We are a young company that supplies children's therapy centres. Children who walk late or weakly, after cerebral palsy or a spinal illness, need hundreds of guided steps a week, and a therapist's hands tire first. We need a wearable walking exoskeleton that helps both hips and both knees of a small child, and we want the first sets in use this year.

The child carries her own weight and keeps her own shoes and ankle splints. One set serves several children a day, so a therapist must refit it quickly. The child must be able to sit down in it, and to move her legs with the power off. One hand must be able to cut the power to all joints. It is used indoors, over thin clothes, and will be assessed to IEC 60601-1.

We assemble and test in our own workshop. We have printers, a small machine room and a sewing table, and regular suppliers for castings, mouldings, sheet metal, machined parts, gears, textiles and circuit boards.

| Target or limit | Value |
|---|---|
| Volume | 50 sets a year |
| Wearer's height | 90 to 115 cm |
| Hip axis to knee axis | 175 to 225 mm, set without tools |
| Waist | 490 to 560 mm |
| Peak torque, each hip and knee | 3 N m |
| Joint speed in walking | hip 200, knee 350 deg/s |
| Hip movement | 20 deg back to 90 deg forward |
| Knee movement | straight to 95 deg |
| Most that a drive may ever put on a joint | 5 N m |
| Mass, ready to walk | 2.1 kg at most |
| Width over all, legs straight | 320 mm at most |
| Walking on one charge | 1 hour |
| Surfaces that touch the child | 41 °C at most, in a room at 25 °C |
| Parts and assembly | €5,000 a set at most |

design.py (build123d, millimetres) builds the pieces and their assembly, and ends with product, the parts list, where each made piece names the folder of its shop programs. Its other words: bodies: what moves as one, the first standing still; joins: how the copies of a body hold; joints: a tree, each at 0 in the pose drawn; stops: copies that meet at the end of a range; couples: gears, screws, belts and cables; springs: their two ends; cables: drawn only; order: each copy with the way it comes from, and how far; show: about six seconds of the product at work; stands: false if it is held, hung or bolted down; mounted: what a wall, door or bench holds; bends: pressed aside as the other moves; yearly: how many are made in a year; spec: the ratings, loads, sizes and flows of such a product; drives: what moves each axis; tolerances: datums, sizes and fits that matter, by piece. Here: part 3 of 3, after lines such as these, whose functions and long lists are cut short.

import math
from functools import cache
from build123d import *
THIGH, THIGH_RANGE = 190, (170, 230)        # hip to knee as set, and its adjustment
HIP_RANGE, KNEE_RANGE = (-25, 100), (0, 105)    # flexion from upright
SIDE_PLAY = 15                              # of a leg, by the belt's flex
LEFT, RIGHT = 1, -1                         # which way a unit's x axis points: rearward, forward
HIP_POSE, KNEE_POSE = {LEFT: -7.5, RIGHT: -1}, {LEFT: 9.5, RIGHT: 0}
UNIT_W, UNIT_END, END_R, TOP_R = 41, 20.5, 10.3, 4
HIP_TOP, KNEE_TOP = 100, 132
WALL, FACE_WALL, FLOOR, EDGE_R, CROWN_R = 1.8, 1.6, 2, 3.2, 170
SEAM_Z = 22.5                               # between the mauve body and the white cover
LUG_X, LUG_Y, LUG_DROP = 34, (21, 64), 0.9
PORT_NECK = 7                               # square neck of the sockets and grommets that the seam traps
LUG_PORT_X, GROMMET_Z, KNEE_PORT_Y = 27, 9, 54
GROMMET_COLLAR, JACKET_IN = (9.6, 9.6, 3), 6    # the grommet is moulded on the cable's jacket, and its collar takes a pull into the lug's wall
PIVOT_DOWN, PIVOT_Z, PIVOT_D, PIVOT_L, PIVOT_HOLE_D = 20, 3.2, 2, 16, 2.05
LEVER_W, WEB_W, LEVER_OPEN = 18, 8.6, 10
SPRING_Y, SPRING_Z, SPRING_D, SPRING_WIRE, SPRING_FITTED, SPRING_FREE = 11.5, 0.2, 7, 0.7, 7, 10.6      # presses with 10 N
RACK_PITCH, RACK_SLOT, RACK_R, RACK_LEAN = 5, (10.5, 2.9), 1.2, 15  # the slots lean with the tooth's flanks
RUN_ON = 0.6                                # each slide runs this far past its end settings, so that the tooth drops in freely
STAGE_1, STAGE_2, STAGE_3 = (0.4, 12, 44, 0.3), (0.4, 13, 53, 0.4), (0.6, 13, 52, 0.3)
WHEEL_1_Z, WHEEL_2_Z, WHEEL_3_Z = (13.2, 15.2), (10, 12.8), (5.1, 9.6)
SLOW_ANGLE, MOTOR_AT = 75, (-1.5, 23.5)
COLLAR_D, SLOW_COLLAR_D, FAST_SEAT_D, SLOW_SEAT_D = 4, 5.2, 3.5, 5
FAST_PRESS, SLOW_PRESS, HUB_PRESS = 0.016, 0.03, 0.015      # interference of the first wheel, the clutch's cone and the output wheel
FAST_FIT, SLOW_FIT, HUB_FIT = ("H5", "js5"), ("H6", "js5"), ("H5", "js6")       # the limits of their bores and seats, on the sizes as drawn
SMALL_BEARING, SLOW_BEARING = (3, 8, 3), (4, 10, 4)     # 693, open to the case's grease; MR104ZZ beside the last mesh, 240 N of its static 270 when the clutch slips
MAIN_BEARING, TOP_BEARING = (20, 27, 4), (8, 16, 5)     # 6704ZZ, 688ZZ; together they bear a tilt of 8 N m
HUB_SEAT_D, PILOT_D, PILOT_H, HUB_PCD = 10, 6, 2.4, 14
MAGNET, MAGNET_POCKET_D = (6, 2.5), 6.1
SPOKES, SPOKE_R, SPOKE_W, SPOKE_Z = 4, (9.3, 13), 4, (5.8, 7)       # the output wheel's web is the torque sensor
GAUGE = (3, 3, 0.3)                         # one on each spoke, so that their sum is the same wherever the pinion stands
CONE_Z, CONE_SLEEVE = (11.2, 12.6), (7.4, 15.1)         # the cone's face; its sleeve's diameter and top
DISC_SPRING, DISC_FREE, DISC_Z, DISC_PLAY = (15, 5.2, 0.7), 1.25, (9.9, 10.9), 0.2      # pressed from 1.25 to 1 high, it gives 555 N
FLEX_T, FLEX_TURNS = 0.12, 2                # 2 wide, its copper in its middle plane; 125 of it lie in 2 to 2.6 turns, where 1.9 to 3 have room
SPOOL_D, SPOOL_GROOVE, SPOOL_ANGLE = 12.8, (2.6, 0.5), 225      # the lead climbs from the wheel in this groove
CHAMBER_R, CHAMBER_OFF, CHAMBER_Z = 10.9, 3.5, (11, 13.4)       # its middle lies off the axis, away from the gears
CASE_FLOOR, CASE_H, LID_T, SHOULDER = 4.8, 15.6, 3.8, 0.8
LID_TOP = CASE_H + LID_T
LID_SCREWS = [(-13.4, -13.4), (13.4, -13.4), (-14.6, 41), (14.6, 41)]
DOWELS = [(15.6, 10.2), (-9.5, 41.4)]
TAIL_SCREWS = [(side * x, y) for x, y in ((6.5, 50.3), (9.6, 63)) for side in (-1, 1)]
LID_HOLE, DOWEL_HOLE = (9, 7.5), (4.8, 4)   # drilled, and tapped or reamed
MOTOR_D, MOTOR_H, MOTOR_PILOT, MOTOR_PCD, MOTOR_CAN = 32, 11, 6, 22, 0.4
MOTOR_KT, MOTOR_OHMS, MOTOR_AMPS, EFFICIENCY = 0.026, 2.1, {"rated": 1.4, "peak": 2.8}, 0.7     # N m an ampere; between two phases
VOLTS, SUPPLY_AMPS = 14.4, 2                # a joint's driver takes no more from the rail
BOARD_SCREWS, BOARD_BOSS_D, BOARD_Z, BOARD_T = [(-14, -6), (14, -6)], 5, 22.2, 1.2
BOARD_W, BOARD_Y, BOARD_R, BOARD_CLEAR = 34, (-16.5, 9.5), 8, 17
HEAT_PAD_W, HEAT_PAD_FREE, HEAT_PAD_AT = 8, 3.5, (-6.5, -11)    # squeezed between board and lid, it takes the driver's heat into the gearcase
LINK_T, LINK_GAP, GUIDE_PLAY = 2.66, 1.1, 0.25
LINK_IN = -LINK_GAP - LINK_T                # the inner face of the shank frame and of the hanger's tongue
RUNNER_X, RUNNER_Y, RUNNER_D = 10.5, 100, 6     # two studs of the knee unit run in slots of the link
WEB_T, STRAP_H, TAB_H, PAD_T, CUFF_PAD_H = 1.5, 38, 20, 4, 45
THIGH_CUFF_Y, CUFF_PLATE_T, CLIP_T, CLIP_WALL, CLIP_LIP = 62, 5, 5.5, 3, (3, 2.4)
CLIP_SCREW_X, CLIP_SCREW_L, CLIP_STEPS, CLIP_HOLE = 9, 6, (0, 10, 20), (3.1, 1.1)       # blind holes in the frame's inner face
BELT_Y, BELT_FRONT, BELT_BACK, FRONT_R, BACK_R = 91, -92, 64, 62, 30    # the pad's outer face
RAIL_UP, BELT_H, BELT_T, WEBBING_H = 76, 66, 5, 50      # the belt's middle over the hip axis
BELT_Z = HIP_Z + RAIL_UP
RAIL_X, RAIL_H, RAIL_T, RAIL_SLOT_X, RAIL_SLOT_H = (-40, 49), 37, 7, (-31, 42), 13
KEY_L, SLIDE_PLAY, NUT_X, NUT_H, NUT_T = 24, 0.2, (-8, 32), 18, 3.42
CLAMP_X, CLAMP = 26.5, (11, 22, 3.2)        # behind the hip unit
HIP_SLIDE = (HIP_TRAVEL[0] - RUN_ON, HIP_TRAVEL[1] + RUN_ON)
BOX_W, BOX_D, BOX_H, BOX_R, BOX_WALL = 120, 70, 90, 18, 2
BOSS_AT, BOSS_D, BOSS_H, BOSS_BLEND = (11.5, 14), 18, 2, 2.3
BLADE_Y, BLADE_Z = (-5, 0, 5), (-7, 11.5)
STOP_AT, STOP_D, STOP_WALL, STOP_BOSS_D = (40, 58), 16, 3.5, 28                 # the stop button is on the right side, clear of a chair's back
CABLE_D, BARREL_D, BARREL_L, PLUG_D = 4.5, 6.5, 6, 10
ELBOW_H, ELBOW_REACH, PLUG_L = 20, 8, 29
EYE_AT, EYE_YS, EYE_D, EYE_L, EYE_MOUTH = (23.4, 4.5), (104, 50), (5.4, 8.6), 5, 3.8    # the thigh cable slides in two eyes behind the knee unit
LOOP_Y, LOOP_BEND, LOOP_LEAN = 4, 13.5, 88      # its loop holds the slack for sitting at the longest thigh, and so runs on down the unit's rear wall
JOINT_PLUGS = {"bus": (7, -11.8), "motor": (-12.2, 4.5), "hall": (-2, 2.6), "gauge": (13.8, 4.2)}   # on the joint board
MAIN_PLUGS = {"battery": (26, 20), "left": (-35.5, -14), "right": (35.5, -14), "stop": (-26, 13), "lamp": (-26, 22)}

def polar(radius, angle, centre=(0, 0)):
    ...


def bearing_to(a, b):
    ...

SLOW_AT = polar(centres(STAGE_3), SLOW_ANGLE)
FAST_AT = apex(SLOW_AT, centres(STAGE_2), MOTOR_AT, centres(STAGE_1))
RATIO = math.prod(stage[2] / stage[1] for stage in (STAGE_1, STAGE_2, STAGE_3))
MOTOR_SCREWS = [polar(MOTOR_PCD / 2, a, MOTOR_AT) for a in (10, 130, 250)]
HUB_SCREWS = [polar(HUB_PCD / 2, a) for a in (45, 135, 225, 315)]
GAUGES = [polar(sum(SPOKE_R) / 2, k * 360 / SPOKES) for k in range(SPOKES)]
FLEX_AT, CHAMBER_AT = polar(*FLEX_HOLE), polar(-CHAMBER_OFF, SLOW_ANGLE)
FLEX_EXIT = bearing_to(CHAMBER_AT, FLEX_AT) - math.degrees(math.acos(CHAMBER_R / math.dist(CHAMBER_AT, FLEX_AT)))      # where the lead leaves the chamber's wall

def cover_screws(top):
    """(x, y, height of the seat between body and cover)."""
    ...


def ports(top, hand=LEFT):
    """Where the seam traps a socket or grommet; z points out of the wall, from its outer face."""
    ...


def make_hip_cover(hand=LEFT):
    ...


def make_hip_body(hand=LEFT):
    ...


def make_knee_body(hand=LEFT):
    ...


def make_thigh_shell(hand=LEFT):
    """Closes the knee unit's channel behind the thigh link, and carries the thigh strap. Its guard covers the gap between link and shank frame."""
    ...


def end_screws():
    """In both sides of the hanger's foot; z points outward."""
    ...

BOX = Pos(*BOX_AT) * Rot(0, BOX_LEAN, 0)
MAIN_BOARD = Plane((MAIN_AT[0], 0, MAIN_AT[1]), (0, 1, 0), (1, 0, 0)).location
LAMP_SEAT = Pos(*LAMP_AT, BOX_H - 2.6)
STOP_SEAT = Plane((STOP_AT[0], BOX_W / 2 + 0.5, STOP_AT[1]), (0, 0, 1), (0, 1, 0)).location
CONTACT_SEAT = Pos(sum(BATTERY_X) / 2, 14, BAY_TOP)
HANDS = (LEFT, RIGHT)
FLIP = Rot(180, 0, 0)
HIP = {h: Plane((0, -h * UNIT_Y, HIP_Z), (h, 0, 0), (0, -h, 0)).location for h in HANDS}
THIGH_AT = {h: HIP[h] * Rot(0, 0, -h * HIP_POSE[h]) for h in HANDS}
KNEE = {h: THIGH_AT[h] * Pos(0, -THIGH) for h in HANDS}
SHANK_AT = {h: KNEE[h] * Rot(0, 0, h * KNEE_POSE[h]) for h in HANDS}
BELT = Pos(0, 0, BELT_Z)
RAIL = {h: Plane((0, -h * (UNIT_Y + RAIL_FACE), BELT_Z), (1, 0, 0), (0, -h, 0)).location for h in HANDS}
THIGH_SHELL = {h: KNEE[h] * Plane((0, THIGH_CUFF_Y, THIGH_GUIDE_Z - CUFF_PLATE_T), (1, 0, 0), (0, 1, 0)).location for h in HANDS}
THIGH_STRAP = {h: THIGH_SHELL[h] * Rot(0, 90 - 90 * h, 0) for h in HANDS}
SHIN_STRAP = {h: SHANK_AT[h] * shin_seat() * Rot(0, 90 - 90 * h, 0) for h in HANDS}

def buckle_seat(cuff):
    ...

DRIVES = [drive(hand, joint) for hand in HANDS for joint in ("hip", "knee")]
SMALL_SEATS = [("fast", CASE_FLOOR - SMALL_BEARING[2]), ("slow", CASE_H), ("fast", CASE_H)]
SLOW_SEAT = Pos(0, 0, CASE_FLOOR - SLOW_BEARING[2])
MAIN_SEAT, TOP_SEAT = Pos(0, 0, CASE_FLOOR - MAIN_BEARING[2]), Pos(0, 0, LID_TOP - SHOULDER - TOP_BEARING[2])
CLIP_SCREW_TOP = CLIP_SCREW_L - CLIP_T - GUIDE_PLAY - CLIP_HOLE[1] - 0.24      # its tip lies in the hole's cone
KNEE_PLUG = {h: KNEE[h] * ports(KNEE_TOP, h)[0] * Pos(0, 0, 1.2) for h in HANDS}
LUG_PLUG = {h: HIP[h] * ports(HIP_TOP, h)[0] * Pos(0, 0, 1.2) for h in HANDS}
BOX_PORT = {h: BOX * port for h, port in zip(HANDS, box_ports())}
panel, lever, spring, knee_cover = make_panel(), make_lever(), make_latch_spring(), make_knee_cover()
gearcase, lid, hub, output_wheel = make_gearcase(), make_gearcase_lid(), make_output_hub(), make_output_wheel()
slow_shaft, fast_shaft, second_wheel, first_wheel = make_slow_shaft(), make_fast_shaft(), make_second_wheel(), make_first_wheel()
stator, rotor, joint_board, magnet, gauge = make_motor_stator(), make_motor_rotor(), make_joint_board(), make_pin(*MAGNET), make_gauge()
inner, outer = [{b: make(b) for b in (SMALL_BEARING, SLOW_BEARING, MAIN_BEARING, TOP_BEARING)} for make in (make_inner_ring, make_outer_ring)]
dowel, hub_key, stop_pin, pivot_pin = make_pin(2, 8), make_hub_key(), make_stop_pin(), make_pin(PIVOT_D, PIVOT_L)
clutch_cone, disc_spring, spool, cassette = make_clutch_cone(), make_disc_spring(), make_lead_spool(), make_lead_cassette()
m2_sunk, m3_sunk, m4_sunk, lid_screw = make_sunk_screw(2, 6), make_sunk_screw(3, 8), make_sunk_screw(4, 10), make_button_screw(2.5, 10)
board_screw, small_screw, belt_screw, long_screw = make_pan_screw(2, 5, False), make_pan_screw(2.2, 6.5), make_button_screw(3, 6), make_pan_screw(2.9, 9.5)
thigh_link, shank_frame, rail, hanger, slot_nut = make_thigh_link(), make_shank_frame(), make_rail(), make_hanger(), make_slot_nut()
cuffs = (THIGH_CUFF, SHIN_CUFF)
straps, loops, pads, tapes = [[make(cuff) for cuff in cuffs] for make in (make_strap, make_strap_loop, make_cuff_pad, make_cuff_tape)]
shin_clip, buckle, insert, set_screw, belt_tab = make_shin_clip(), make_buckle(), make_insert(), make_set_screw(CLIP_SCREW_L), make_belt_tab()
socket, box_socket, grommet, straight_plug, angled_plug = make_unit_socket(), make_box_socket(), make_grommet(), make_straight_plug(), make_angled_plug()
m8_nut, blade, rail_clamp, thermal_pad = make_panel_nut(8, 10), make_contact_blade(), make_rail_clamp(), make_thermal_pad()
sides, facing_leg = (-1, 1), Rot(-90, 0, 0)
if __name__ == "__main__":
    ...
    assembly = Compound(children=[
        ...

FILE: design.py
        *[BOX_PORT[h] * Pos(0, 0, -BOSS_H - BOX_WALL) * FLIP * m8_nut for h in HANDS],  # Panel nut
        BOX * LAMP_SEAT * Pos(0, 0, -BOX_WALL) * FLIP * m8_nut,  # Panel nut-3
        *[BOX_PORT[h] * Pos(0, 0, 1.2) * angled_plug for h in HANDS],  # Angled plug
        *[KNEE_PLUG[h] * angled_plug for h in HANDS],  # Angled plug
        *[LUG_PLUG[h] * straight_plug for h in HANDS],  # Straight plug
        *[d["case"] * ports(d["top"], d["hand"])[0] * socket for d in DRIVES],  # Unit socket
        *[HIP[h] * ports(HIP_TOP, h)[1] * grommet for h in HANDS],  # Grommet
        HIP[LEFT] * make_hip_body(LEFT),  # Left hip body-1
        HIP[RIGHT] * make_hip_body(RIGHT),  # Right hip body-1
        KNEE[LEFT] * make_knee_body(LEFT),  # Left knee body-1
        KNEE[RIGHT] * make_knee_body(RIGHT),  # Right knee body-1
        HIP[LEFT] * make_hip_cover(LEFT),  # Left hip cover-1
        HIP[RIGHT] * make_hip_cover(RIGHT),  # Right hip cover-1
        *[KNEE[h] * knee_cover for h in HANDS],  # Knee cover
        *[d["case"] * panel for d in DRIVES],  # Panel
        *[d["case"] * Pos(x, y, z - 1.4) * FLIP * small_screw for d in DRIVES for x, y, z in cover_screws(d["top"])],  # Cover screw
        *[d["pivot"] * lever for d in DRIVES],  # Lever
        *[d["pivot"] * Pos(-PIVOT_L / 2, 0, PIVOT_Z) * Rot(0, 90, 0) * pivot_pin for d in DRIVES],  # Lever pin
        *[d["pivot"] * Pos(0, SPRING_Y, SPRING_Z) * spring for d in DRIVES],  # Latch spring
        *[d["case"] * gearcase for d in DRIVES],  # Gearcase
        *[d["case"] * lid for d in DRIVES],  # Gearcase lid
        *[d["case"] * Pos(x, y, CASE_H - DOWEL_HOLE[1]) * dowel for d in DRIVES for x, y in DOWELS],  # Lid dowel
        *[d["case"] * Pos(x, y, LID_TOP) * lid_screw for d in DRIVES for x, y in LID_SCREWS],  # Lid screw
        *[d["case"] * Pos(x, y) * FLIP * m4_sunk for d in DRIVES for x, y in TAIL_SCREWS],  # Tail screw
        *[d["out"] * Pos(x, y, SPOKE_Z[1]) * gauge for d in DRIVES for x, y in GAUGES],  # Torque gauge
        *[d["case"] * Pos(*MOTOR_AT, LID_TOP) * stator for d in DRIVES],  # Motor stator
        *[d["rotor"] * rotor for d in DRIVES],  # Motor rotor
        *[d["case"] * Pos(x, y, CASE_H) * FLIP * m2_sunk for d in DRIVES for x, y in MOTOR_SCREWS],  # Motor screw
        *[d["fast"] * fast_shaft for d in DRIVES],  # Fast shaft
        *[d["fast"] * first_wheel for d in DRIVES],  # First wheel
        *[d["slow"] * slow_shaft for d in DRIVES],  # Slow shaft
        *[d["slow"] * second_wheel for d in DRIVES],  # Second wheel
        *[d["slow"] * clutch_cone for d in DRIVES],  # Clutch cone
        *[d["slow"] * disc_spring for d in DRIVES],  # Disc spring
        *[d["out"] * hub for d in DRIVES],  # Output hub
        *[d["out"] * output_wheel for d in DRIVES],  # Output wheel
        *[d["out"] * hub_key for d in DRIVES],  # Hub key
        *[d["out"] * spool for d in DRIVES],  # Lead spool
        *[d["case"] * cassette for d in DRIVES],  # Lead cassette
        *[d["out"] * Pos(0, 0, LID_TOP - MAGNET[1]) * magnet for d in DRIVES],  # Angle magnet
        *[d[shaft] * Pos(0, 0, z) * inner[SMALL_BEARING] for d in DRIVES for shaft, z in SMALL_SEATS],  # Layshaft bearing inner
        *[d[shaft] * Pos(0, 0, z) * outer[SMALL_BEARING] for d in DRIVES for shaft, z in SMALL_SEATS],  # Layshaft bearing outer
        *[d["slow"] * SLOW_SEAT * inner[SLOW_BEARING] for d in DRIVES],  # Slow bearing inner
        *[d["slow"] * SLOW_SEAT * outer[SLOW_BEARING] for d in DRIVES],  # Slow bearing outer
        *[d["case"] * MAIN_SEAT * inner[MAIN_BEARING] for d in DRIVES],  # Main bearing inner
        *[d["case"] * MAIN_SEAT * outer[MAIN_BEARING] for d in DRIVES],  # Main bearing outer
        *[d["case"] * TOP_SEAT * inner[TOP_BEARING] for d in DRIVES],  # Top bearing inner
        *[d["case"] * TOP_SEAT * outer[TOP_BEARING] for d in DRIVES],  # Top bearing outer
        *[d["case"] * Pos(*HEAT_PAD_AT, LID_TOP) * thermal_pad for d in DRIVES],  # Thermal pad
        *[d["case"] * Pos(0, 0, BOARD_Z) * joint_board for d in DRIVES],  # Joint board
        *[d["case"] * Pos(x, y, BOARD_Z + BOARD_T) * board_screw for d in DRIVES for x, y in BOARD_SCREWS],  # Joint board screw
        *[THIGH_AT[h] * thigh_link for h in HANDS],  # Thigh link
        *[SHANK_AT[h] * shank_frame for h in HANDS],  # Shank frame
        *[d["out"] * Pos(x, y, LINK_IN) * FLIP * m3_sunk for d in DRIVES for x, y in HUB_SCREWS],  # Link screw
        *[d["out"] * Pos(x, y, -LINK_GAP) * stop_pin for d in DRIVES for x, y in d["stops"]],  # Stop pin
        THIGH_SHELL[LEFT] * make_thigh_shell(LEFT),  # Left thigh shell-1
        THIGH_SHELL[RIGHT] * make_thigh_shell(RIGHT),  # Right thigh shell-1
        *[THIGH_SHELL[h] * Pos(side * RUNNER_X, -2.5, RUNNER_Y - THIGH_CUFF_Y) * facing_leg * long_screw for h in HANDS for side in sides],  # Cuff screw
        *[SHIN_STRAP[h] * shin_clip for h in HANDS],  # Shin clip
        *[SHIN_STRAP[h] * Pos(side * CLIP_SCREW_X, -CLIP_T, 0) * facing_leg * FLIP * insert for h in HANDS for side in sides],  # Clip insert
        *[SHIN_STRAP[h] * Pos(side * CLIP_SCREW_X, CLIP_SCREW_TOP, 0) * facing_leg * set_screw for h in HANDS for side in sides],  # Clip screw
        *[THIGH_STRAP[h] * straps[0] for h in HANDS],  # Thigh strap
        *[SHIN_STRAP[h] * straps[1] for h in HANDS],  # Shin strap
        *[THIGH_STRAP[h] * loops[0] for h in HANDS],  # Thigh loop
        *[SHIN_STRAP[h] * loops[1] for h in HANDS],  # Shin loop
        *[THIGH_STRAP[h] * tapes[0] for h in HANDS],  # Thigh tape
        *[SHIN_STRAP[h] * tapes[1] for h in HANDS],  # Shin tape
        *[THIGH_STRAP[h] * pads[0] for h in HANDS],  # Thigh pad
        *[SHIN_STRAP[h] * pads[1] for h in HANDS],  # Shin pad
        *[place[h] * buckle_seat(cuff) * buckle for h in HANDS for place, cuff in zip((THIGH_STRAP, SHIN_STRAP), cuffs)],  # Buckle
    ])


# ---------------------------------------------------------------- the product

def world(place, *point):
    return [round(v, 3) for v in (place * Pos(*point)).position]


def way(place, *direction):
    return [round(v, 5) for v in (place * Pos(*direction)).position - place.position]


def copies(name, k, each=1):
    """The copies of a piece in the k-th drive or leg."""
    return [f"{name}-{k * each + i + 1}" for i in range(each)]


def made(name, material, finish, **more):
    return {name: {"folder": name.lower().replace(" ", "_"), "material": material, "finish": finish, **more}}


def bought(name, what, finish=None, **more):
    return {name: {"bought": what, **({"finish": finish} if finish else {}), **more}}


def thread(male, d, pitch, start, end):
    return {"male": male, "d": d, "pitch": pitch, "from": list(start), "to": list(end)}


WHITE, PINK, MAUVE, LINK_MAUVE, GREY = "#f4f4f6 paint", "#ee9fd6 paint", "#968a9f paint", "#857891 paint", "#8b8d93 fabric"
MOTOR = f"housed flat brushless motor 32 x 11 mm, {VOLTS} V 20 W, {1000 * MOTOR_KT:.0f} mNm/A, {MOTOR_OHMS} ohm, with Hall sensors, thermistor and pinion m0.4 z12"
CONTACTS = "battery blade contact block, 3 poles 10 A, screw mounted"
# The pads are foam with a cloth facing, which carries their stitches
# The straps and the waist webbing are woven with a loop pile on both faces
# The angle magnets are magnetised across their diameter
PIECES = {
    **made("Waist pad", "foam", "#9a9ca3 fabric"), **made("Left stiffener", "PP", "#a0a0a8 plastic", flexible=True),
    **made("Right stiffener", "PP", "#a0a0a8 plastic", flexible=True),
    **made("Waist webbing", "fabric", GREY), **made("Waist closure", "fabric", GREY), **made("Belt tab", "fabric", GREY),
    **{name: piece for edge in ("Upper", "Lower") for name, piece in
       bought(f"{edge} binding", "polyester binding tape 22 mm", "#8fa0ae fabric", material="fabric", grams=5).items()},
    **made("Hip rail", "PA12", MAUVE), **made("Hanger", "PA12", MAUVE), **made("Rail clamp", "PA12", MAUVE),
    **made("Slot nut", "stainless steel 304", "stainless steel"),
    **made("Box frame", "PA12", PINK), **made("Box shell", "PA12", WHITE), **made("Main board", "FR4", "green plastic"),
    **{name: piece for side in ("Left", "Right") for part, finish in (("hip body", MAUVE), ("knee body", MAUVE), ("hip cover", WHITE), ("thigh shell", MAUVE))
       for name, piece in made(f"{side} {part}", "PA12", finish).items()},
    **made("Knee cover", "PA12", WHITE), **made("Panel", "PA12", WHITE), **made("Lever", "PA12", PINK),
    **made("Latch spring", "stainless steel 304", "stainless steel"),
    **made("Gearcase", "aluminium 6061-T6", "anodised aluminium"), **made("Gearcase lid", "aluminium 6061-T6", "anodised aluminium"),
    **made("Output hub", "aluminium 7075-T6", "aluminium"), **made("Stop pin", "alloy steel 42CrMo4", "blackened steel"),
    **{name: piece for part in ("Fast shaft", "Slow shaft", "First wheel", "Second wheel", "Output wheel")
       for name, piece in made(part, "case-hardening steel 16MnCr5", "steel").items()},
    **made("Clutch cone", "alloy steel 42CrMo4", "steel"), **made("Lead spool", "PA12", "white plastic"), **made("Lead cassette", "PA12", "white plastic"),
    **made("Joint board", "FR4", "green plastic"),
    **made("Thigh link", "aluminium 7075-T6", LINK_MAUVE), **made("Shank frame", "aluminium 7075-T6", LINK_MAUVE), **made("Shin clip", "PA12", MAUVE),
    **{name: piece for cuff in ("Thigh", "Shin") for part, material, finish in (("strap", "fabric", GREY), ("loop", "fabric", GREY), ("pad", "foam", "black foam"))
       for name, piece in made(f"{cuff} {part}", material, finish).items()},
    **{name: piece for where, width, grams in (("Waist", STRAP_H, 1), ("Thigh", TAB_H, 0.8), ("Shin", TAB_H, 0.5))
       for name, piece in bought(f"{where} tape", f"hook tape {width} mm, for loop-faced webbing", GREY, material="fabric", grams=grams).items()},
    **bought("Buckle", "two-bar webbing buckle 38 mm", "black plastic", material="acetal (POM)", grams=2),
    **bought("Motor stator", MOTOR, "zinc steel", grams=29,
             threads=[thread(False, 2, 0.4, (x - MOTOR_AT[0], y - MOTOR_AT[1], 0), (x - MOTOR_AT[0], y - MOTOR_AT[1], 2.8)) for x, y in MOTOR_SCREWS]),
    **bought("Motor rotor", MOTOR, "blackened steel", grams=17),
    **{name: piece for part, what, grams in (("Layshaft", "693 open 3x8x3", 0.7), ("Slow", "MR104ZZ 4x10x4", 1.3), ("Main", "6704ZZ 20x27x4", 5.7),
                                             ("Top", "688ZZ 8x16x5", 3.8))
       for ring, share in (("inner", 0.35), ("outer", 0.65))
       for name, piece in bought(f"{part} bearing {ring}", f"ball bearing {what}", "steel", material="bearing steel 100Cr6", grams=round(grams * share, 2)).items()},
    **bought("Angle magnet", "MAGNET 6x2.5"),
    **bought("Hub key", "parallel key DIN 6885 A 3x3x6", "steel", material="steel C45", grams=0.4),
    **bought("Disc spring", f"disc spring DIN 2093 {'x'.join(map(str, DISC_SPRING))}, free height {DISC_FREE}", "blackened steel", material="spring steel", grams=0.85),
    **bought("Torque gauge", "foil strain gauge, shear half bridge 1000 ohm 3.3 V", "#c8862a plastic", grams=0.01),
    **bought("Battery", "lithium-ion battery pack 4S 18650, 14.4 V 2.2 Ah 32 Wh 10 A, with protection board and thermistor", "black plastic", material="PC-ABS", grams=235),
    **bought("Contact block", CONTACTS, "black plastic", material="PBT-GF30", grams=2), **bought("Contact blade", CONTACTS, "nickel", material="phosphor bronze", grams=0.7),
    **bought("Power button", "latching push button switch 8 mm with green lamp, 24 V 0.5 A", "#9fd08a plastic", grams=3, threads=[thread(True, 8, 0.5, (0, 0, 0), (0, 0, -8))]),
    **bought("Stop button", "emergency stop switch 16 mm, twist to release, two normally closed contacts 24 V 5 A", "#c0281e plastic", grams=14,
             threads=[thread(True, STOP_D, 1, (0, 0, 0), (0, 0, -10))]),
    **bought("Stop button nut", "panel nut M16x1", "nickel", material="brass C360", grams=2, threads=[thread(False, STOP_D, 1, (0, 0, 0), (0, 0, 2.2))]),
    **bought("Panel nut", "panel nut M8x0.5", "nickel", material="brass C360", grams=0.6, threads=[thread(False, 8, 0.5, (0, 0, 0), (0, 0, 2.2))]),
    **bought("Box socket", "round panel socket M8, 4 poles 6 A 30 V, keyed", "black plastic", grams=4, threads=[thread(True, 8, 0.5, (0, 0, 0), (0, 0, -10))]),
    **bought("Unit socket", "round socket with square neck, 4 poles 6 A 30 V, keyed", "black plastic", grams=2),
    **bought("Angled plug", "angled snap-lock plug, 4 poles 6 A 30 V, keyed, moulded on its cable", "black rubber", material="PVC", grams=5),
    **bought("Straight plug", "straight snap-lock plug, 4 poles 6 A 30 V, keyed, moulded on its cable", "black rubber", material="PVC", grams=4),
    **bought("Grommet", f"cable grommet with strain relief, moulded on its {CABLE_D} mm cable", "black rubber", material="TPE", grams=0.4),
    **bought("Thermal pad", f"soft thermal pad {HEAT_PAD_W}x{HEAT_PAD_W}, 6 W/mK, insulating, self-adhesive, free thickness {HEAT_PAD_FREE}", "grey rubber", material="silicone", grams=0.7),
    **{name: {"bought": what} for what, names in {
        "TAPPING 2.9x9.5": ["Cuff screw"], "TAPPING 2.2x6.5": ["Main board screw", "Shell screw", "Cover screw", "Contact screw", "End screw"],
        "ISO7380 M3x6": ["Belt screw"], "ISO10642 M3x14": ["Hanger screw"], "ISO10642 M3x10": ["Clamp screw"], "ISO10642 M4x10": ["Tail screw"], "ISO10642 M3x8": ["Link screw"],
        "ISO10642 M2x6": ["Motor screw"], "ISO7380 M2.5x10": ["Lid screw"], "ISO7045 M2x5": ["Joint board screw"], "ISO4026 M3x6": ["Clip screw"],
        "INSERT M3x4": ["Clip insert", "Belt insert"], "ISO2338 2x16": ["Lever pin"], "ISO2338 2x8": ["Lid dowel"]}.items() for name in names},
}

# Every machine screw has a nylon locking patch on its thread
# "clamp" is the slip clutch: the disc spring clamps the second wheel on its cone with 555 N
bodies, joins, joints, stops, couples, springs, bends, drives, order, cables = {"pelvis": []}, [], [], [], [], [], [], [], [], []


def put(names, place=None, direction=(0, 0, 1), travel=40, **more):
    names = [names] if isinstance(names, str) else names
    return {"put": names, **({"from": way(place, *direction), "travel": travel} if place else {}), **more}


def into_rack(place):
    """The last of the way follows the lean of the rack's slots."""
    return [way(place, 0, *polar(LINK_T, 90 + RACK_LEAN)), way(place, 0, 0, 40)]


def cable(d, finish, *points):
    """Each point: its body, a place, a position there, and the cable's direction."""
    cables.append({"d": d, "finish": finish, "through": [[body, world(place, *at), way(place, *Vector(along).normalized())] for body, place, at, along in points]})


def add_drive(k, d, body, cover, link, fixed, moving, parent, slid_in=()):
    """The bodies, joins, gear train, latch and order of assembly of one drive unit."""
    name, case, hand = d["name"], d["case"], d["hand"]
    one = lambda piece: copies(piece, k)[0]
    some = lambda piece, each: copies(piece, k, each)
    inner, outer = [[one(f"Slow bearing {ring}"), *some(f"Layshaft bearing {ring}", 3)] for ring in ("inner", "outer")]
    first = 1 + sum(len(earlier["stops"]) for earlier in DRIVES[:k])
    pins = [f"Stop pin-{first + i}" for i in range(len(d["stops"]))]
    is_hip, inward = d["top"] == HIP_TOP, (0, 0, -1)
    ports_in = [one("Unit socket")] + (copies("Grommet", k // 2) if is_hip else [])
    bodies[fixed] = [body, cover, *ports_in, *outer, *some("Cover screw", 4), *some("Lid dowel", 2), *some("Lid screw", 4), *some("Tail screw", 4),
                     *some("Motor screw", 3), *some("Joint board screw", 2),
                     *map(one, ("Panel", "Lever pin", "Latch spring", "Gearcase", "Gearcase lid", "Motor stator", "Main bearing outer", "Top bearing outer", "Joint board",
                                "Thermal pad", "Lead cassette"))]
    bodies[moving] = [link, *some("Link screw", 4), *some("Torque gauge", SPOKES), *pins,
                      *map(one, ("Output hub", "Output wheel", "Hub key", "Lead spool", "Angle magnet", "Main bearing inner", "Top bearing inner"))]
    bodies[f"{name} slow shaft"] = [*map(one, ("Slow shaft", "Second wheel", "Clutch cone", "Disc spring")), *inner[0::2]]
    bodies[f"{name} fast shaft"] = [one("Fast shaft"), one("First wheel"), *inner[1::2]]
    bodies[f"{name} rotor"], bodies[f"{name} lever"] = [one("Motor rotor")], [one("Lever")]
    pressed = [("Output wheel", "Output hub"), ("Clutch cone", "Slow shaft"), ("First wheel", "Fast shaft"), ("Main bearing inner", "Output hub"),
               ("Top bearing inner", "Output hub")]
    joins.extend([one(a), one(b), "press"] for a, b in pressed)
    joins.extend([ring, one(shaft), "press"] for ring, shaft in zip(inner, ("Slow shaft", "Fast shaft") * 2))
    joins.extend([ring, one("Gearcase"), "glue"] for ring in (*outer[:2], one("Main bearing outer")))
    joins.extend([pin, one("Gearcase"), "press"] for pin in some("Lid dowel", 2))
    joins.extend([gauge, one("Output wheel"), "glue"] for gauge in some("Torque gauge", SPOKES))
    joins.extend([pin, link, "glue"] for pin in pins)
    joins.extend([[one("Lever pin"), body, "glue"], [one("Angle magnet"), one("Output hub"), "glue"], [one("Panel"), cover, "glue"],
                  [one("Thermal pad"), one("Gearcase lid"), "glue"],
                  [one("Lead spool"), one("Output hub"), "glue"], [one("Second wheel"), one("Clutch cone"), "clamp"], [cover, body, "snap"]])

    axis = [0, 1 if is_hip else -1, 0]      # flexion is positive
    limits, pose = (HIP_RANGE, HIP_POSE[hand]) if is_hip else (KNEE_RANGE, KNEE_POSE[hand])
    joints.append(parent)
    joints.append({"name": name, "type": "hinge", "on": fixed, "moves": moving, "at": world(case, 0, 0, 0), "axis": axis, "range": [v - pose for v in limits]})
    driver = name
    for shaft, at, stage, pinion, gearwheel in (("slow shaft", SLOW_AT, STAGE_3, "Slow shaft", "Output wheel"), ("fast shaft", FAST_AT, STAGE_2, "Fast shaft", "Second wheel"),
                                               ("rotor", MOTOR_AT, STAGE_1, "Motor rotor", "First wheel")):
        joints.append({"name": f"{name} {shaft}", "type": "hinge", "on": fixed, "moves": f"{name} {shaft}", "at": world(case, *at, CASE_H), "axis": axis})
        couples.append({"follows": f"{name} {shaft}", "drive": driver, "ratio": -stage[2] / stage[1], "between": [one(pinion), one(gearwheel)]})
        driver = f"{name} {shaft}"
    # On 14.4 V and 2 A from the rail, the peak of 3 N m holds to 160 degrees a second, 2.2 N m to 375 and the rated 1.5 N m to 420, with 4.1 W of heat;
    # 530 with no load, and 470 on a nearly empty battery
    torques = {rating: round(MOTOR_KT * amps * RATIO * EFFICIENCY, 1) for rating, amps in MOTOR_AMPS.items()}
    drives.append({"joint": name, "by": [one("Motor stator"), one("Motor rotor")], **torques, "speed": 240 if is_hip else 400, "brake": False})
    joints.append({"name": f"{name} latch", "type": "hinge", "on": fixed, "moves": f"{name} lever", "at": world(d["pivot"], 0, 0, PIVOT_Z),
                   "axis": way(case, -1, 0, 0), "range": [0, LEVER_OPEN]})
    stops.extend({"joint": f"{name} latch", "at": at, "between": [one("Lever"), body]} for at in (0, LEVER_OPEN))
    springs.append({"copy": one("Latch spring"), "from": [fixed, world(d["pivot"], 0, SPRING_Y, SPRING_Z)],
                    "to": [f"{name} lever", world(d["pivot"], 0, SPRING_Y, SPRING_Z + SPRING_FITTED)]})

    bearing = lambda kind, direction: put([one(f"{kind} bearing inner"), one(f"{kind} bearing outer")], case, direction)
    group = lambda label, *steps: order.append({"group": f"{name} {label}", "steps": list(steps)})
    group("output", put(one("Output hub")), put(one("Hub key"), d["out"], (1, 0, 0)), put(one("Output wheel"), case), bearing("Main", inward),
          put(some("Torque gauge", SPOKES), case), put(one("Lead spool"), case), put(one("Lead cassette"), case), bearing("Top", (0, 0, 1)), put(one("Angle magnet"), case))
    for i, (label, shaft, stack) in enumerate((("slow gear", "Slow shaft", ("Disc spring", "Second wheel", "Clutch cone")), ("fast gear", "Fast shaft", ("First wheel",)))):
        group(label, put(one(shaft)), *[put(one(piece), case) for piece in stack], put([inner[i], outer[i]], case, inward), put([inner[i + 2], outer[i + 2]], case))
    # the three shafts are meshed in a nest and go into the case together, so that no pressing force passes the balls
    group("train", put(f"@{name} output"), put(f"@{name} slow gear", case, (*polar(1, SLOW_ANGLE), 0)),
          put(f"@{name} fast gear", case, (*polar(1, bearing_to(SLOW_AT, FAST_AT)), 0)))
    group("lid", put(one("Gearcase lid")), put([one("Motor stator"), one("Motor rotor")], case), put(some("Motor screw", 3), case, inward))
    group("drive", put(one("Gearcase")), put(some("Lid dowel", 2), case), put(f"@{name} train", case), put(f"@{name} lid", case), put(some("Lid screw", 4), case),
          put(one("Thermal pad"), case), put(one("Joint board"), case), put(some("Joint board screw", 2), case))
    group("link", put(link), put(pins, case))
    group("unit", put(body), put(f"@{name} drive", case), put(some("Tail screw", 4), case, inward), *slid_in, put(one("Latch spring"), case),
          put(one("Lever"), path=into_rack(case)), put(one("Lever pin"), case, (hand, 0, 0)), put(ports_in, case), put(cover, case), put(some("Cover screw", 4), case, inward), put(one("Panel"), case),
          put(f"@{name} link", case, inward), put(some("Link screw", 4), case, inward))


def add_leg(n, hand):
    side, other = ("left", "right")[::hand]
    one = lambda piece: copies(piece, n)[0]
    own = lambda piece: f"{side.title()} {piece}-1"
    rail, hanger, hip, thigh, knee, shank = [f"{side} {part}" for part in ("rail", "hanger", "hip unit", "thigh link", "knee unit", "shank")]
    slot = [RAIL_SLOT_X[0] + KEY_L / 2, RAIL_SLOT_X[1] - CLAMP_X - CLAMP[0] / 2]
    ends = copies("End screw", n, 2)
    bodies[rail] = [one("Hip rail"), *copies("Belt screw", n, 4), *copies("Belt insert", n, 4)]
    joins.extend([insert, one("Hip rail"), "press"] for insert in copies("Belt insert", n, 4))
    bodies[hanger] = [*map(one, ("Hanger", "Slot nut", "Rail clamp", "Clamp screw")), *copies("Hanger screw", n, 2), *ends]
    # no pin: the belt twists under the rail, outward positive, and inward only as far as the other leg makes room
    joints.append({"name": f"{side} hip sideways", "type": "hinge", "on": "pelvis", "moves": rail, "at": [0, -hand * (BELT_Y + WEB_T / 2), BELT_Z], "axis": [-hand, 0, 0],
                   "range": [-SIDE_PLAY, SIDE_PLAY], "flexes": own("stiffener"), "after": {f"{other} hip sideways": SIDE_PLAY}})
    bends.extend([["Waist pad-1", one("Hip rail")], [own("stiffener"), one("Slot nut")], ["Lower binding-1", one("Hanger")]])
    joints.append({"name": f"{side} hip fore and aft", "type": "slide", "on": rail, "moves": hanger, "at": world(RAIL[hand], 0, 0, 0), "axis": [1, 0, 0],
                   "range": slot, "holds_by": [one("Slot nut"), one("Hip rail")]})
    stops.extend({"joint": f"{side} hip fore and aft", "at": at, "between": [one(piece), one("Hip rail")]} for at, piece in zip(slot, ("Hanger", "Rail clamp")))
    order.append({"group": f"{side} rail", "steps": [put(one("Hip rail")), put(copies("Belt insert", n, 4), RAIL[hand], (0, 0, -1)), put(one("Hanger"), RAIL[hand]),
                                                     put(one("Slot nut"), RAIL[hand], (0, 0, -1)), put(copies("Hanger screw", n, 2), RAIL[hand]),
                                                     put(one("Rail clamp"), RAIL[hand]), put(one("Clamp screw"), RAIL[hand])]})
    add_drive(2 * n, DRIVES[2 * n], own("hip body"), own("hip cover"), one("Thigh link"), hip, thigh,
              {"name": f"{side} hip height", "type": "slide", "on": hanger, "moves": hip, "at": world(HIP[hand], 0, RAIL_UP, LINK_IN), "axis": [0, 0, 1],
               "range": list(HIP_SLIDE), "after": {f"{side} hip latch": LEVER_OPEN},
               "holds_by": [f"Lever-{2 * n + 1}", one("Hanger")]},
              [put(f"@{side} rail", HIP[hand], (0, 1, 0), 70), *[put(screw, HIP[hand] * place) for screw, place in zip(ends, end_screws())]])
    stops.extend({"joint": f"{side} hip height", "at": at, "between": [own("hip body"), piece]} for at, piece in zip(HIP_SLIDE, (ends[0], one("Hanger"))))
    lengths = [THIGH_RANGE[0] - THIGH - RUN_ON, THIGH_RANGE[1] - THIGH + RUN_ON]
    add_drive(2 * n + 1, DRIVES[2 * n + 1], own("knee body"), one("Knee cover"), one("Shank frame"), knee, shank,
              {"name": f"{side} thigh length", "type": "slide", "on": thigh, "moves": knee, "at": world(KNEE[hand], 0, RUNNER_Y, LINK_IN), "axis": way(KNEE[hand], 0, -1, 0),
               "range": lengths, "after": {f"{side} knee latch": LEVER_OPEN}, "holds_by": [f"Lever-{2 * n + 2}", one("Thigh link")]})
    stops.extend({"joint": f"{side} thigh length", "at": at, "between": [own("knee body"), one("Thigh link")]} for at in lengths)

    buckles, knee_plug = copies("Buckle", n, 2), f"Angled plug-{n + 3}"
    bodies[hip] += [one("Straight plug")]
    bodies[knee] += [own("thigh shell"), *copies("Cuff screw", n, 2), buckles[0], knee_plug, *map(one, ("Thigh strap", "Thigh loop", "Thigh tape", "Thigh pad"))]
    bodies[shank] += [*copies("Clip insert", n, 2), *copies("Clip screw", n, 2), buckles[1], *map(one, ("Shin clip", "Shin strap", "Shin loop", "Shin tape", "Shin pad"))]
    joins.extend([insert, one("Shin clip"), "press"] for insert in copies("Clip insert", n, 2))
    joins.extend([[one("Straight plug"), f"Unit socket-{2 * n + 1}", "press"], [knee_plug, f"Unit socket-{2 * n + 2}", "press"], [one("Angled plug"), one("Box socket"), "press"]])
    dressing = []
    for cuff, shell, buckle, place in (("Thigh", own("thigh shell"), buckles[0], THIGH_STRAP[hand]), ("Shin", one("Shin clip"), buckles[1], SHIN_STRAP[hand])):
        strap, loop, tape, pad = [one(f"{cuff} {part}") for part in ("strap", "loop", "tape", "pad")]
        joins.extend([[strap, shell, "sew"], [loop, shell, "sew"], [loop, buckle, "sew"], [tape, strap, "sew"], [pad, strap, "sew"]])
        dressing += [put(buckle, place, (-1, 0, 0)), put(loop, in_place="threaded"), put(strap, in_place="threaded"),
                     put(tape, in_place="wound"), put(pad, in_place="wound")]
    order.append({"group": f"{side} clip", "steps": [put(one("Shin clip")), put(copies("Clip insert", n, 2), SHIN_STRAP[hand], (0, -1, 0))]})
    order.append({"group": f"{side} leg", "steps": [
        put(f"@{side} hip unit"), put(f"@{side} knee unit", path=into_rack(KNEE[hand])), put(own("thigh shell"), KNEE[hand], (0, 0, -1)),
        put(copies("Cuff screw", n, 2), KNEE[hand], (0, 0, -1)), put(f"@{side} clip", SHIN_STRAP[hand], (0, 0, -hand), 60),
        put(copies("Clip screw", n, 2), SHIN_STRAP[hand], (0, 1, 0)), *dressing,
        put(one("Straight plug"), LUG_PLUG[hand], travel=8), put(knee_plug, KNEE_PLUG[hand], travel=20)]})


for n, hand in enumerate(HANDS):
    add_leg(n, hand)

joins += [[name, "Waist pad-1", "sew"] for name in ("Upper binding-1", "Lower binding-1", "Left stiffener-1", "Right stiffener-1")]
joins += [["Waist webbing-1", "Left stiffener-1", "sew"], ["Waist closure-1", "Right stiffener-1", "sew"]]
joins += [[tab, "Upper binding-1", "sew"] for tab in copies("Belt tab", 0, 2)] + [["Waist tape-1", "Waist closure-1", "sew"]]
joins += [[insert, "Box frame-1", "press"] for insert in copies("Belt insert", 2, 4)] + [["Battery-1", "Box shell-1", "snap"]]
order += [
    {"group": "shell", "steps": [put("Box shell-1"), put("Stop button-1", BOX * STOP_SEAT), put("Stop button nut-1", BOX * STOP_SEAT, (0, 0, -1), 22),
                                 put(["Contact block-1", *copies("Contact blade", 0, 3)], BOX, travel=12), put(copies("Contact screw", 0, 2), BOX, travel=12)]},
    {"group": "box", "steps": [
        put("Box frame-1"), put(copies("Belt insert", 2, 4), BELT, (-1, 0, 0)), put("Power button-1", BOX), put("Panel nut-3", BOX, (0, 0, -1), 20),
        *[step for n, h in enumerate(HANDS) for step in (put(copies("Box socket", n), BOX_PORT[h]), put(copies("Panel nut", n), BOX_PORT[h], (0, 0, -1), 10))],
        put("Main board-1", BOX, (1, 0, 0), 80), put(copies("Main board screw", 0, 4), BOX, (1, 0, 0), 20),
        put("@shell", BOX, (1, 0, 0), 80), put(copies("Shell screw", 0, 4), BOX, (-1, 0, 0))]},
    put("Waist pad-1"), put("Upper binding-1", BELT), put("Lower binding-1", BELT, (0, 0, -1)), put(copies("Belt tab", 0, 2), BELT),
    *[put(f"{side} stiffener-1", BELT, (0.2, -hand, 0), 110) for side, hand in zip(("Left", "Right"), HANDS)],
    *[put(f"Waist {part}-1", in_place="wound") for part in ("webbing", "closure", "tape")]]
order += [put("@box", BELT, (1, 0, 0)), put(copies("Belt screw", 2, 4), BELT, (-1, 0, 0), 20)]
for n, hand in enumerate(HANDS):
    order += [put(f"@{'left' if hand == LEFT else 'right'} leg", RAIL[hand]), put(copies("Belt screw", n, 4), RAIL[hand], (0, 0, -1), 20),
              put(copies("Angled plug", n), BOX_PORT[hand], travel=12)]
order.append(put("Battery-1", BOX, (0, 0, -1), 60))

# Rails. Battery: 14.4 V, 10 A, through the contact block and leads of 1 mm2 to the main board and its 10 A fuse.
#   Logic: 3.3 V, 0.4 A from the main board's converter, behind a 0.5 A fuse and the power button, for the controller with its radio, the inertial
#   sensor, the CAN transceiver and the lamp.
#   Motor rail: 14.4 V, 8 A at peak, behind a transistor that the controller arms. Each leg's half then runs through one contact of the stop button
#   and a 5 A fuse, so that the button cuts all drives whatever the transistor does. The controller reads the rail before and behind the button.
# Each leg: one cable with the motor rail (4 A at peak, cores 0.5 mm2, plugs 6 A) and the CAN pair, from the box socket to the solder cups of the lug's socket, from
#   which the hip's board is fed, and on from that socket to the knee's board. Each joint board has a 2.5 A fuse, makes its own 3.3 V and carries the
#   angle sensor over the magnet; its three-phase driver (5 A) feeds the motor (2.8 A at peak, plug 3 A) and chops so that it takes 2 A at most from
#   the rail. It reads the Hall sensors, the winding's thermistor and the four torque gauges, each lead on a keyed plug. The gauges' flat lead puts
#   opposite spokes in parallel, coils in its cassette, and is bedded in silicone in the chimney
#   One thigh cable serves all settings. It slides in its eyes, 3 mm clear of the shank frame: full hip flexion draws 50 mm out of its loop at a thigh
#   of 190 and 91 at 230, and the loop holds 98.
#   There is no brake and no fan. The leads of battery and stop button are long enough to be plugged with the shell 50 mm off.
DOWN, OUT, IN = (0, -1, 0), (0, 0, 1), (0, 0, -1)
BOARD_TOP, PORT_Z = BOARD_Z + BOARD_T, SEAM_Z - PORT_NECK / 2
on_main = lambda plug, height, along=IN, dx=0, dy=0: ("pelvis", BOX * MAIN_BOARD, (MAIN_PLUGS[plug][0] + dx, MAIN_PLUGS[plug][1] + dy, height), along)
in_loop = lambda angle: Vector(*polar(1, angle)).rotate(Axis.Y, -LOOP_LEAN)
LOOP_AT = Vector(EYE_AT[0], LOOP_Y, EYE_AT[1]) + LOOP_BEND * in_loop(0)
for hand, side in zip(HANDS, ("left", "right")):
    hip, knee = f"{side} hip unit", f"{side} knee unit"
    at_hip = lambda at, along: (hip, HIP[hand], (hand * at[0], *at[1:]), (hand * along[0], *along[1:]))
    at_knee = lambda at, along: (knee, KNEE[hand], (hand * at[0], *at[1:]), (hand * along[0], *along[1:]))
    cable(CABLE_D, "black rubber", ("pelvis", BOX_PORT[hand], (ELBOW_REACH, 0, 1.2 + ELBOW_H), (1, 0, 0)),
          ("pelvis", BELT, (98, -hand * 82, -17.5), (0.77, hand * 0.2, 0.62)), ("pelvis", BELT, (102, -hand * 80, -6), (0, hand * 0.1, 1)),
          ("pelvis", BELT, (68, -hand * 97, 20), (-1, -hand * 0.7, 0)),
          at_hip((LUG_PORT_X, LUG_Y[1] + 3, GROMMET_Z), DOWN), at_hip((LUG_PORT_X, LUG_Y[1] - JACKET_IN, GROMMET_Z), DOWN))
    cable(CABLE_D, "black rubber", (hip, LUG_PLUG[hand], (0, 0, PLUG_L), OUT), *[at_knee((EYE_AT[0], y, EYE_AT[1]), DOWN) for y in (EYE_YS[0] + 16, *EYE_YS)],
          *[at_knee(tuple(LOOP_AT + LOOP_BEND * in_loop(a)), tuple(in_loop(a + 90))) for a in range(180, 361, 45)],
          at_knee((24.3, 17, 29), (0, 1, -0.4)), at_knee((33, 31, 22), (1, 0.5, -0.3)), (knee, KNEE_PLUG[hand], (ELBOW_REACH, 0, ELBOW_H), (-1, 0, 0)))
    cable(2.4, "black rubber", at_hip((LUG_PORT_X, LUG_Y[1] - JACKET_IN, GROMMET_Z), DOWN), at_hip((LUG_PORT_X + 1.2, LUG_Y[0] + WALL + 5, PORT_Z), DOWN))
    for colour, row in (("red", 1), ("yellow", -1)):
        cable(1.5, f"{colour} plastic", ("pelvis", BOX_PORT[hand], (0, row * hand, -10), IN), on_main(side, 2.8, (hand, 0, 0), -4 * hand, 2 * row * hand))
for d in DRIVES:
    hand = d["hand"]
    inside = lambda *points: [(f"{d['name']} unit", d["case"], at, along) for at, along in points]
    if d["top"] == HIP_TOP:
        start = [((hand * (LUG_PORT_X - 1.4), LUG_Y[0] + WALL + 5, PORT_Z), (0, 1, 0)), ((hand * 25.6, 35, 20.5), (0, 1, 0.3))]
        start += [((18, 42.6, 24), (-1, 0, 0.1)), ((11.4, 40, 24), (0, -1, 0))] if hand == LEFT else [((-17.5, 42.8, 24), (1, 0, 0.1)), ((4, 42.6, 24), (1, -0.1, 0))]
    else:
        start = [((hand * (UNIT_W / 2 - WALL - 5), KNEE_PORT_Y, PORT_Z), (-hand, 0, 0))]
        start += [((6, 47.8, 22), (0, -0.9, 0.4)), ((11, 39.6, 24), (0.7, -0.7, 0))] if hand == LEFT else [((4, 47, 22), (0.7, -0.7, 0.1))]
    cable(2.4, "black rubber", *inside(*start, ((17.1, 24, 24), DOWN), ((17, 4, 26.5), (-0.1, -1, 0.05)),
                                       ((JOINT_PLUGS["bus"][0], JOINT_PLUGS["bus"][1] + 2.4, BOARD_TOP + 1.4), (-0.7, -0.7, -0.2))))
    cable(1.6, "red plastic", *inside(((*polar(MOTOR_D / 2 + 0.5, 196, MOTOR_AT), LID_TOP + 1.6), (0.1, -1, 0.3)),
                                      ((JOINT_PLUGS["motor"][0], JOINT_PLUGS["motor"][1] + 2.4, BOARD_TOP + 1), (0.4, -1, 0))))
    cable(1, "yellow plastic", *inside(((*polar(MOTOR_D / 2 + 0.5, 218, MOTOR_AT), LID_TOP + 1.6), (0, -0.3, 1)), ((-11, 8.6, 28.8), (0.6, -0.5, 0.6)), ((*JOINT_PLUGS["hall"], BOARD_TOP + 3.4), (0.3, -0.2, -1))))
    turning, turn = f"{d['name'].split()[0]} {'thigh link' if d['top'] == HIP_TOP else 'shank'}", (d["case"].inverse() * d["out"]).orientation.Z
    around = lambda radius, angle, z, centre=(0, 0): ((*polar(radius, angle, centre), z), (*polar(1, angle + 90), 0))
    groove, drum, level, over = sum(SPOKE_R) / 2, SPOOL_D / 2 + FLEX_T, sum(CHAMBER_Z) / 2, WHEEL_3_Z[1] + FLEX_T
    inward = (*polar(-1, SPOOL_ANGLE), 0)
    on_wheel = [*[around(groove, angle, SPOKE_Z[1] + GAUGE[2]) for angle in range(-90, 181, 45)], ((*polar(groove, SPOOL_ANGLE), SPOKE_Z[1] + 1.5), OUT),
                *[((*polar(radius, SPOOL_ANGLE), over), inward) for radius in (SPOKE_R[0], drum + 0.2)],
                ((*polar(drum - 0.3, SPOOL_ANGLE), CHAMBER_Z[0]), OUT), around(drum, SPOOL_ANGLE + 15, level)]
    first, last = SPOOL_ANGLE + turn, FLEX_EXIT + 360 * (FLEX_TURNS + 1)
    coil = [around(drum + f * (CHAMBER_R - 0.4 - drum), first + f * (last - first), level, polar(-f * CHAMBER_OFF, SLOW_ANGLE)) for f in (k / 16 for k in range(1, 17))]
    cable(FLEX_T, "#c8862a plastic", *[(turning, d["out"], *point) for point in on_wheel],
          *inside(*coil, ((*polar(-1.5, FLEX_EXIT + 90, FLEX_AT), level), (*polar(1, FLEX_EXIT + 90), 0)), ((*FLEX_AT, CHAMBER_Z[1] + 0.5), OUT), ((*FLEX_AT, LID_TOP), OUT),
                  ((BOARD_W / 2 + 0.8, JOINT_PLUGS["gauge"][1], BOARD_Z), OUT), ((JOINT_PLUGS["gauge"][0] + 2.5, JOINT_PLUGS["gauge"][1], BOARD_TOP + 1), (-1, 0, 0))))
# the service loops lie over the battery's bay
in_box = lambda at, along: ("pelvis", BOX, at, along)
for pole, (thick, colour) in enumerate(((2, "red"), (2, "black"), (1, "white")), -1):
    y = CONTACT_SEAT.position.Y + BLADE_Y[pole + 1]
    cable(thick, f"{colour} plastic", ("pelvis", BOX * CONTACT_SEAT, (0, BLADE_Y[pole + 1], BLADE_Z[1]), OUT), in_box((50, y, 64), (1, 0, 0.2)), in_box((59, y - 2, 72), (0, -0.3, 1)),
          in_box((52, y - 6, 81), (-1, -0.4, 0.2)), in_box((40, y - 7, 82), (-1, 0.1, 0)), in_box((30, y, 78), (-0.6, 0.7, -0.6)), in_box((27, y + 9, 67), (-0.2, 0.4, -1)),
          on_main("battery", 11, dx=3.96 * pole))
for pole in (-1.5, -0.5, 0.5, 1.5):
    z = 54 + 2.2 * pole
    cable(1.8, "red plastic", ("pelvis", BOX * STOP_SEAT, (2.4 * pole, 0, -22), IN), in_box((33, 31, z + 1), (-1, -0.5, -0.3)), in_box((25, 17, z), DOWN),
          in_box((33, 0, z), (1, -0.6, 0)), in_box((50, -7, z), (1, -0.4, 0)), in_box((58, -18, z), DOWN), in_box((46, -27 + 2 * pole, z), (-1, 0, 0)),
          on_main("stop", 11, dx=3.96 * pole))
cable(2.4, "black rubber", ("pelvis", BOX * LAMP_SEAT, (0, 0, -14), IN), in_box((44, -24, 66), (-0.7, -0.7, 0)), in_box((32, -32, 64), (-1, 0, -0.1)), on_main("lamp", 8))

GAIT = [(28, 8), (12, 18), (-4, 8), (-18, 14), (2, 62), (26, 48)]


def stance(left, right):
    return {f"{side} {joint}": angle - pose[hand] for side, hand, angles in (("left", LEFT, left), ("right", RIGHT, right))
            for joint, angle, pose in zip(("hip", "knee"), angles, (HIP_POSE, KNEE_POSE))}


show = [{"move": stance(GAIT[(k + 3) % 6], GAIT[k % 6]), "seconds": 0.15, "steady": True} for k in range(18)]
show += [{"move": stance((70, 85), (-5, 5)), "seconds": 1}, {"move": stance(*[(HIP_POSE[h], KNEE_POSE[h]) for h in HANDS]), "seconds": 0.9}]
show += [{"move": {"left hip sideways": left, "right hip sideways": right}, "seconds": 0.6} for left, right in ((12, 0), (0, 12), (0, 0))]

# The press fits that carry the drive keep their grip at both limits
tolerances = {piece: {"features": [{"at": [0, 0, round(sum(zs) / 2, 2)], "d": d, "size": limits}]}
              for pair, zs, bore, press, fit in ((("First wheel", "Fast shaft"), WHEEL_1_Z, FAST_SEAT_D, FAST_PRESS, FAST_FIT),
                                                 (("Clutch cone", "Slow shaft"), (CONE_Z[0], CONE_SLEEVE[1]), SLOW_SEAT_D, SLOW_PRESS, SLOW_FIT),
                                                 (("Output wheel", "Output hub"), (SPOKE_Z[0], WHEEL_3_Z[1]), HUB_SEAT_D, HUB_PRESS, HUB_FIT))
              for piece, d, limits in zip(pair, (bore, bore + press), fit)}

product = {
    "name": "Children's hip and knee walking-assist robot",
    "yearly": 50,
    "pieces": PIECES,
    "bodies": bodies, "joins": joins, "joints": joints, "stops": stops, "couples": couples, "springs": springs, "bends": bends, "drives": drives,
    "cables": cables, "order": order, "show": show, "tolerances": tolerances,
    "stands": False, "mounted": ["Waist pad-1"],        # worn: the child carries the belt
    "spec": {"grams": 1930, "volts": VOLTS, "watts": 24, "run_hours": 1, "loads": [{"joint": f"left {joint}", "newton_metres": 3} for joint in ("hip", "knee")]},
}
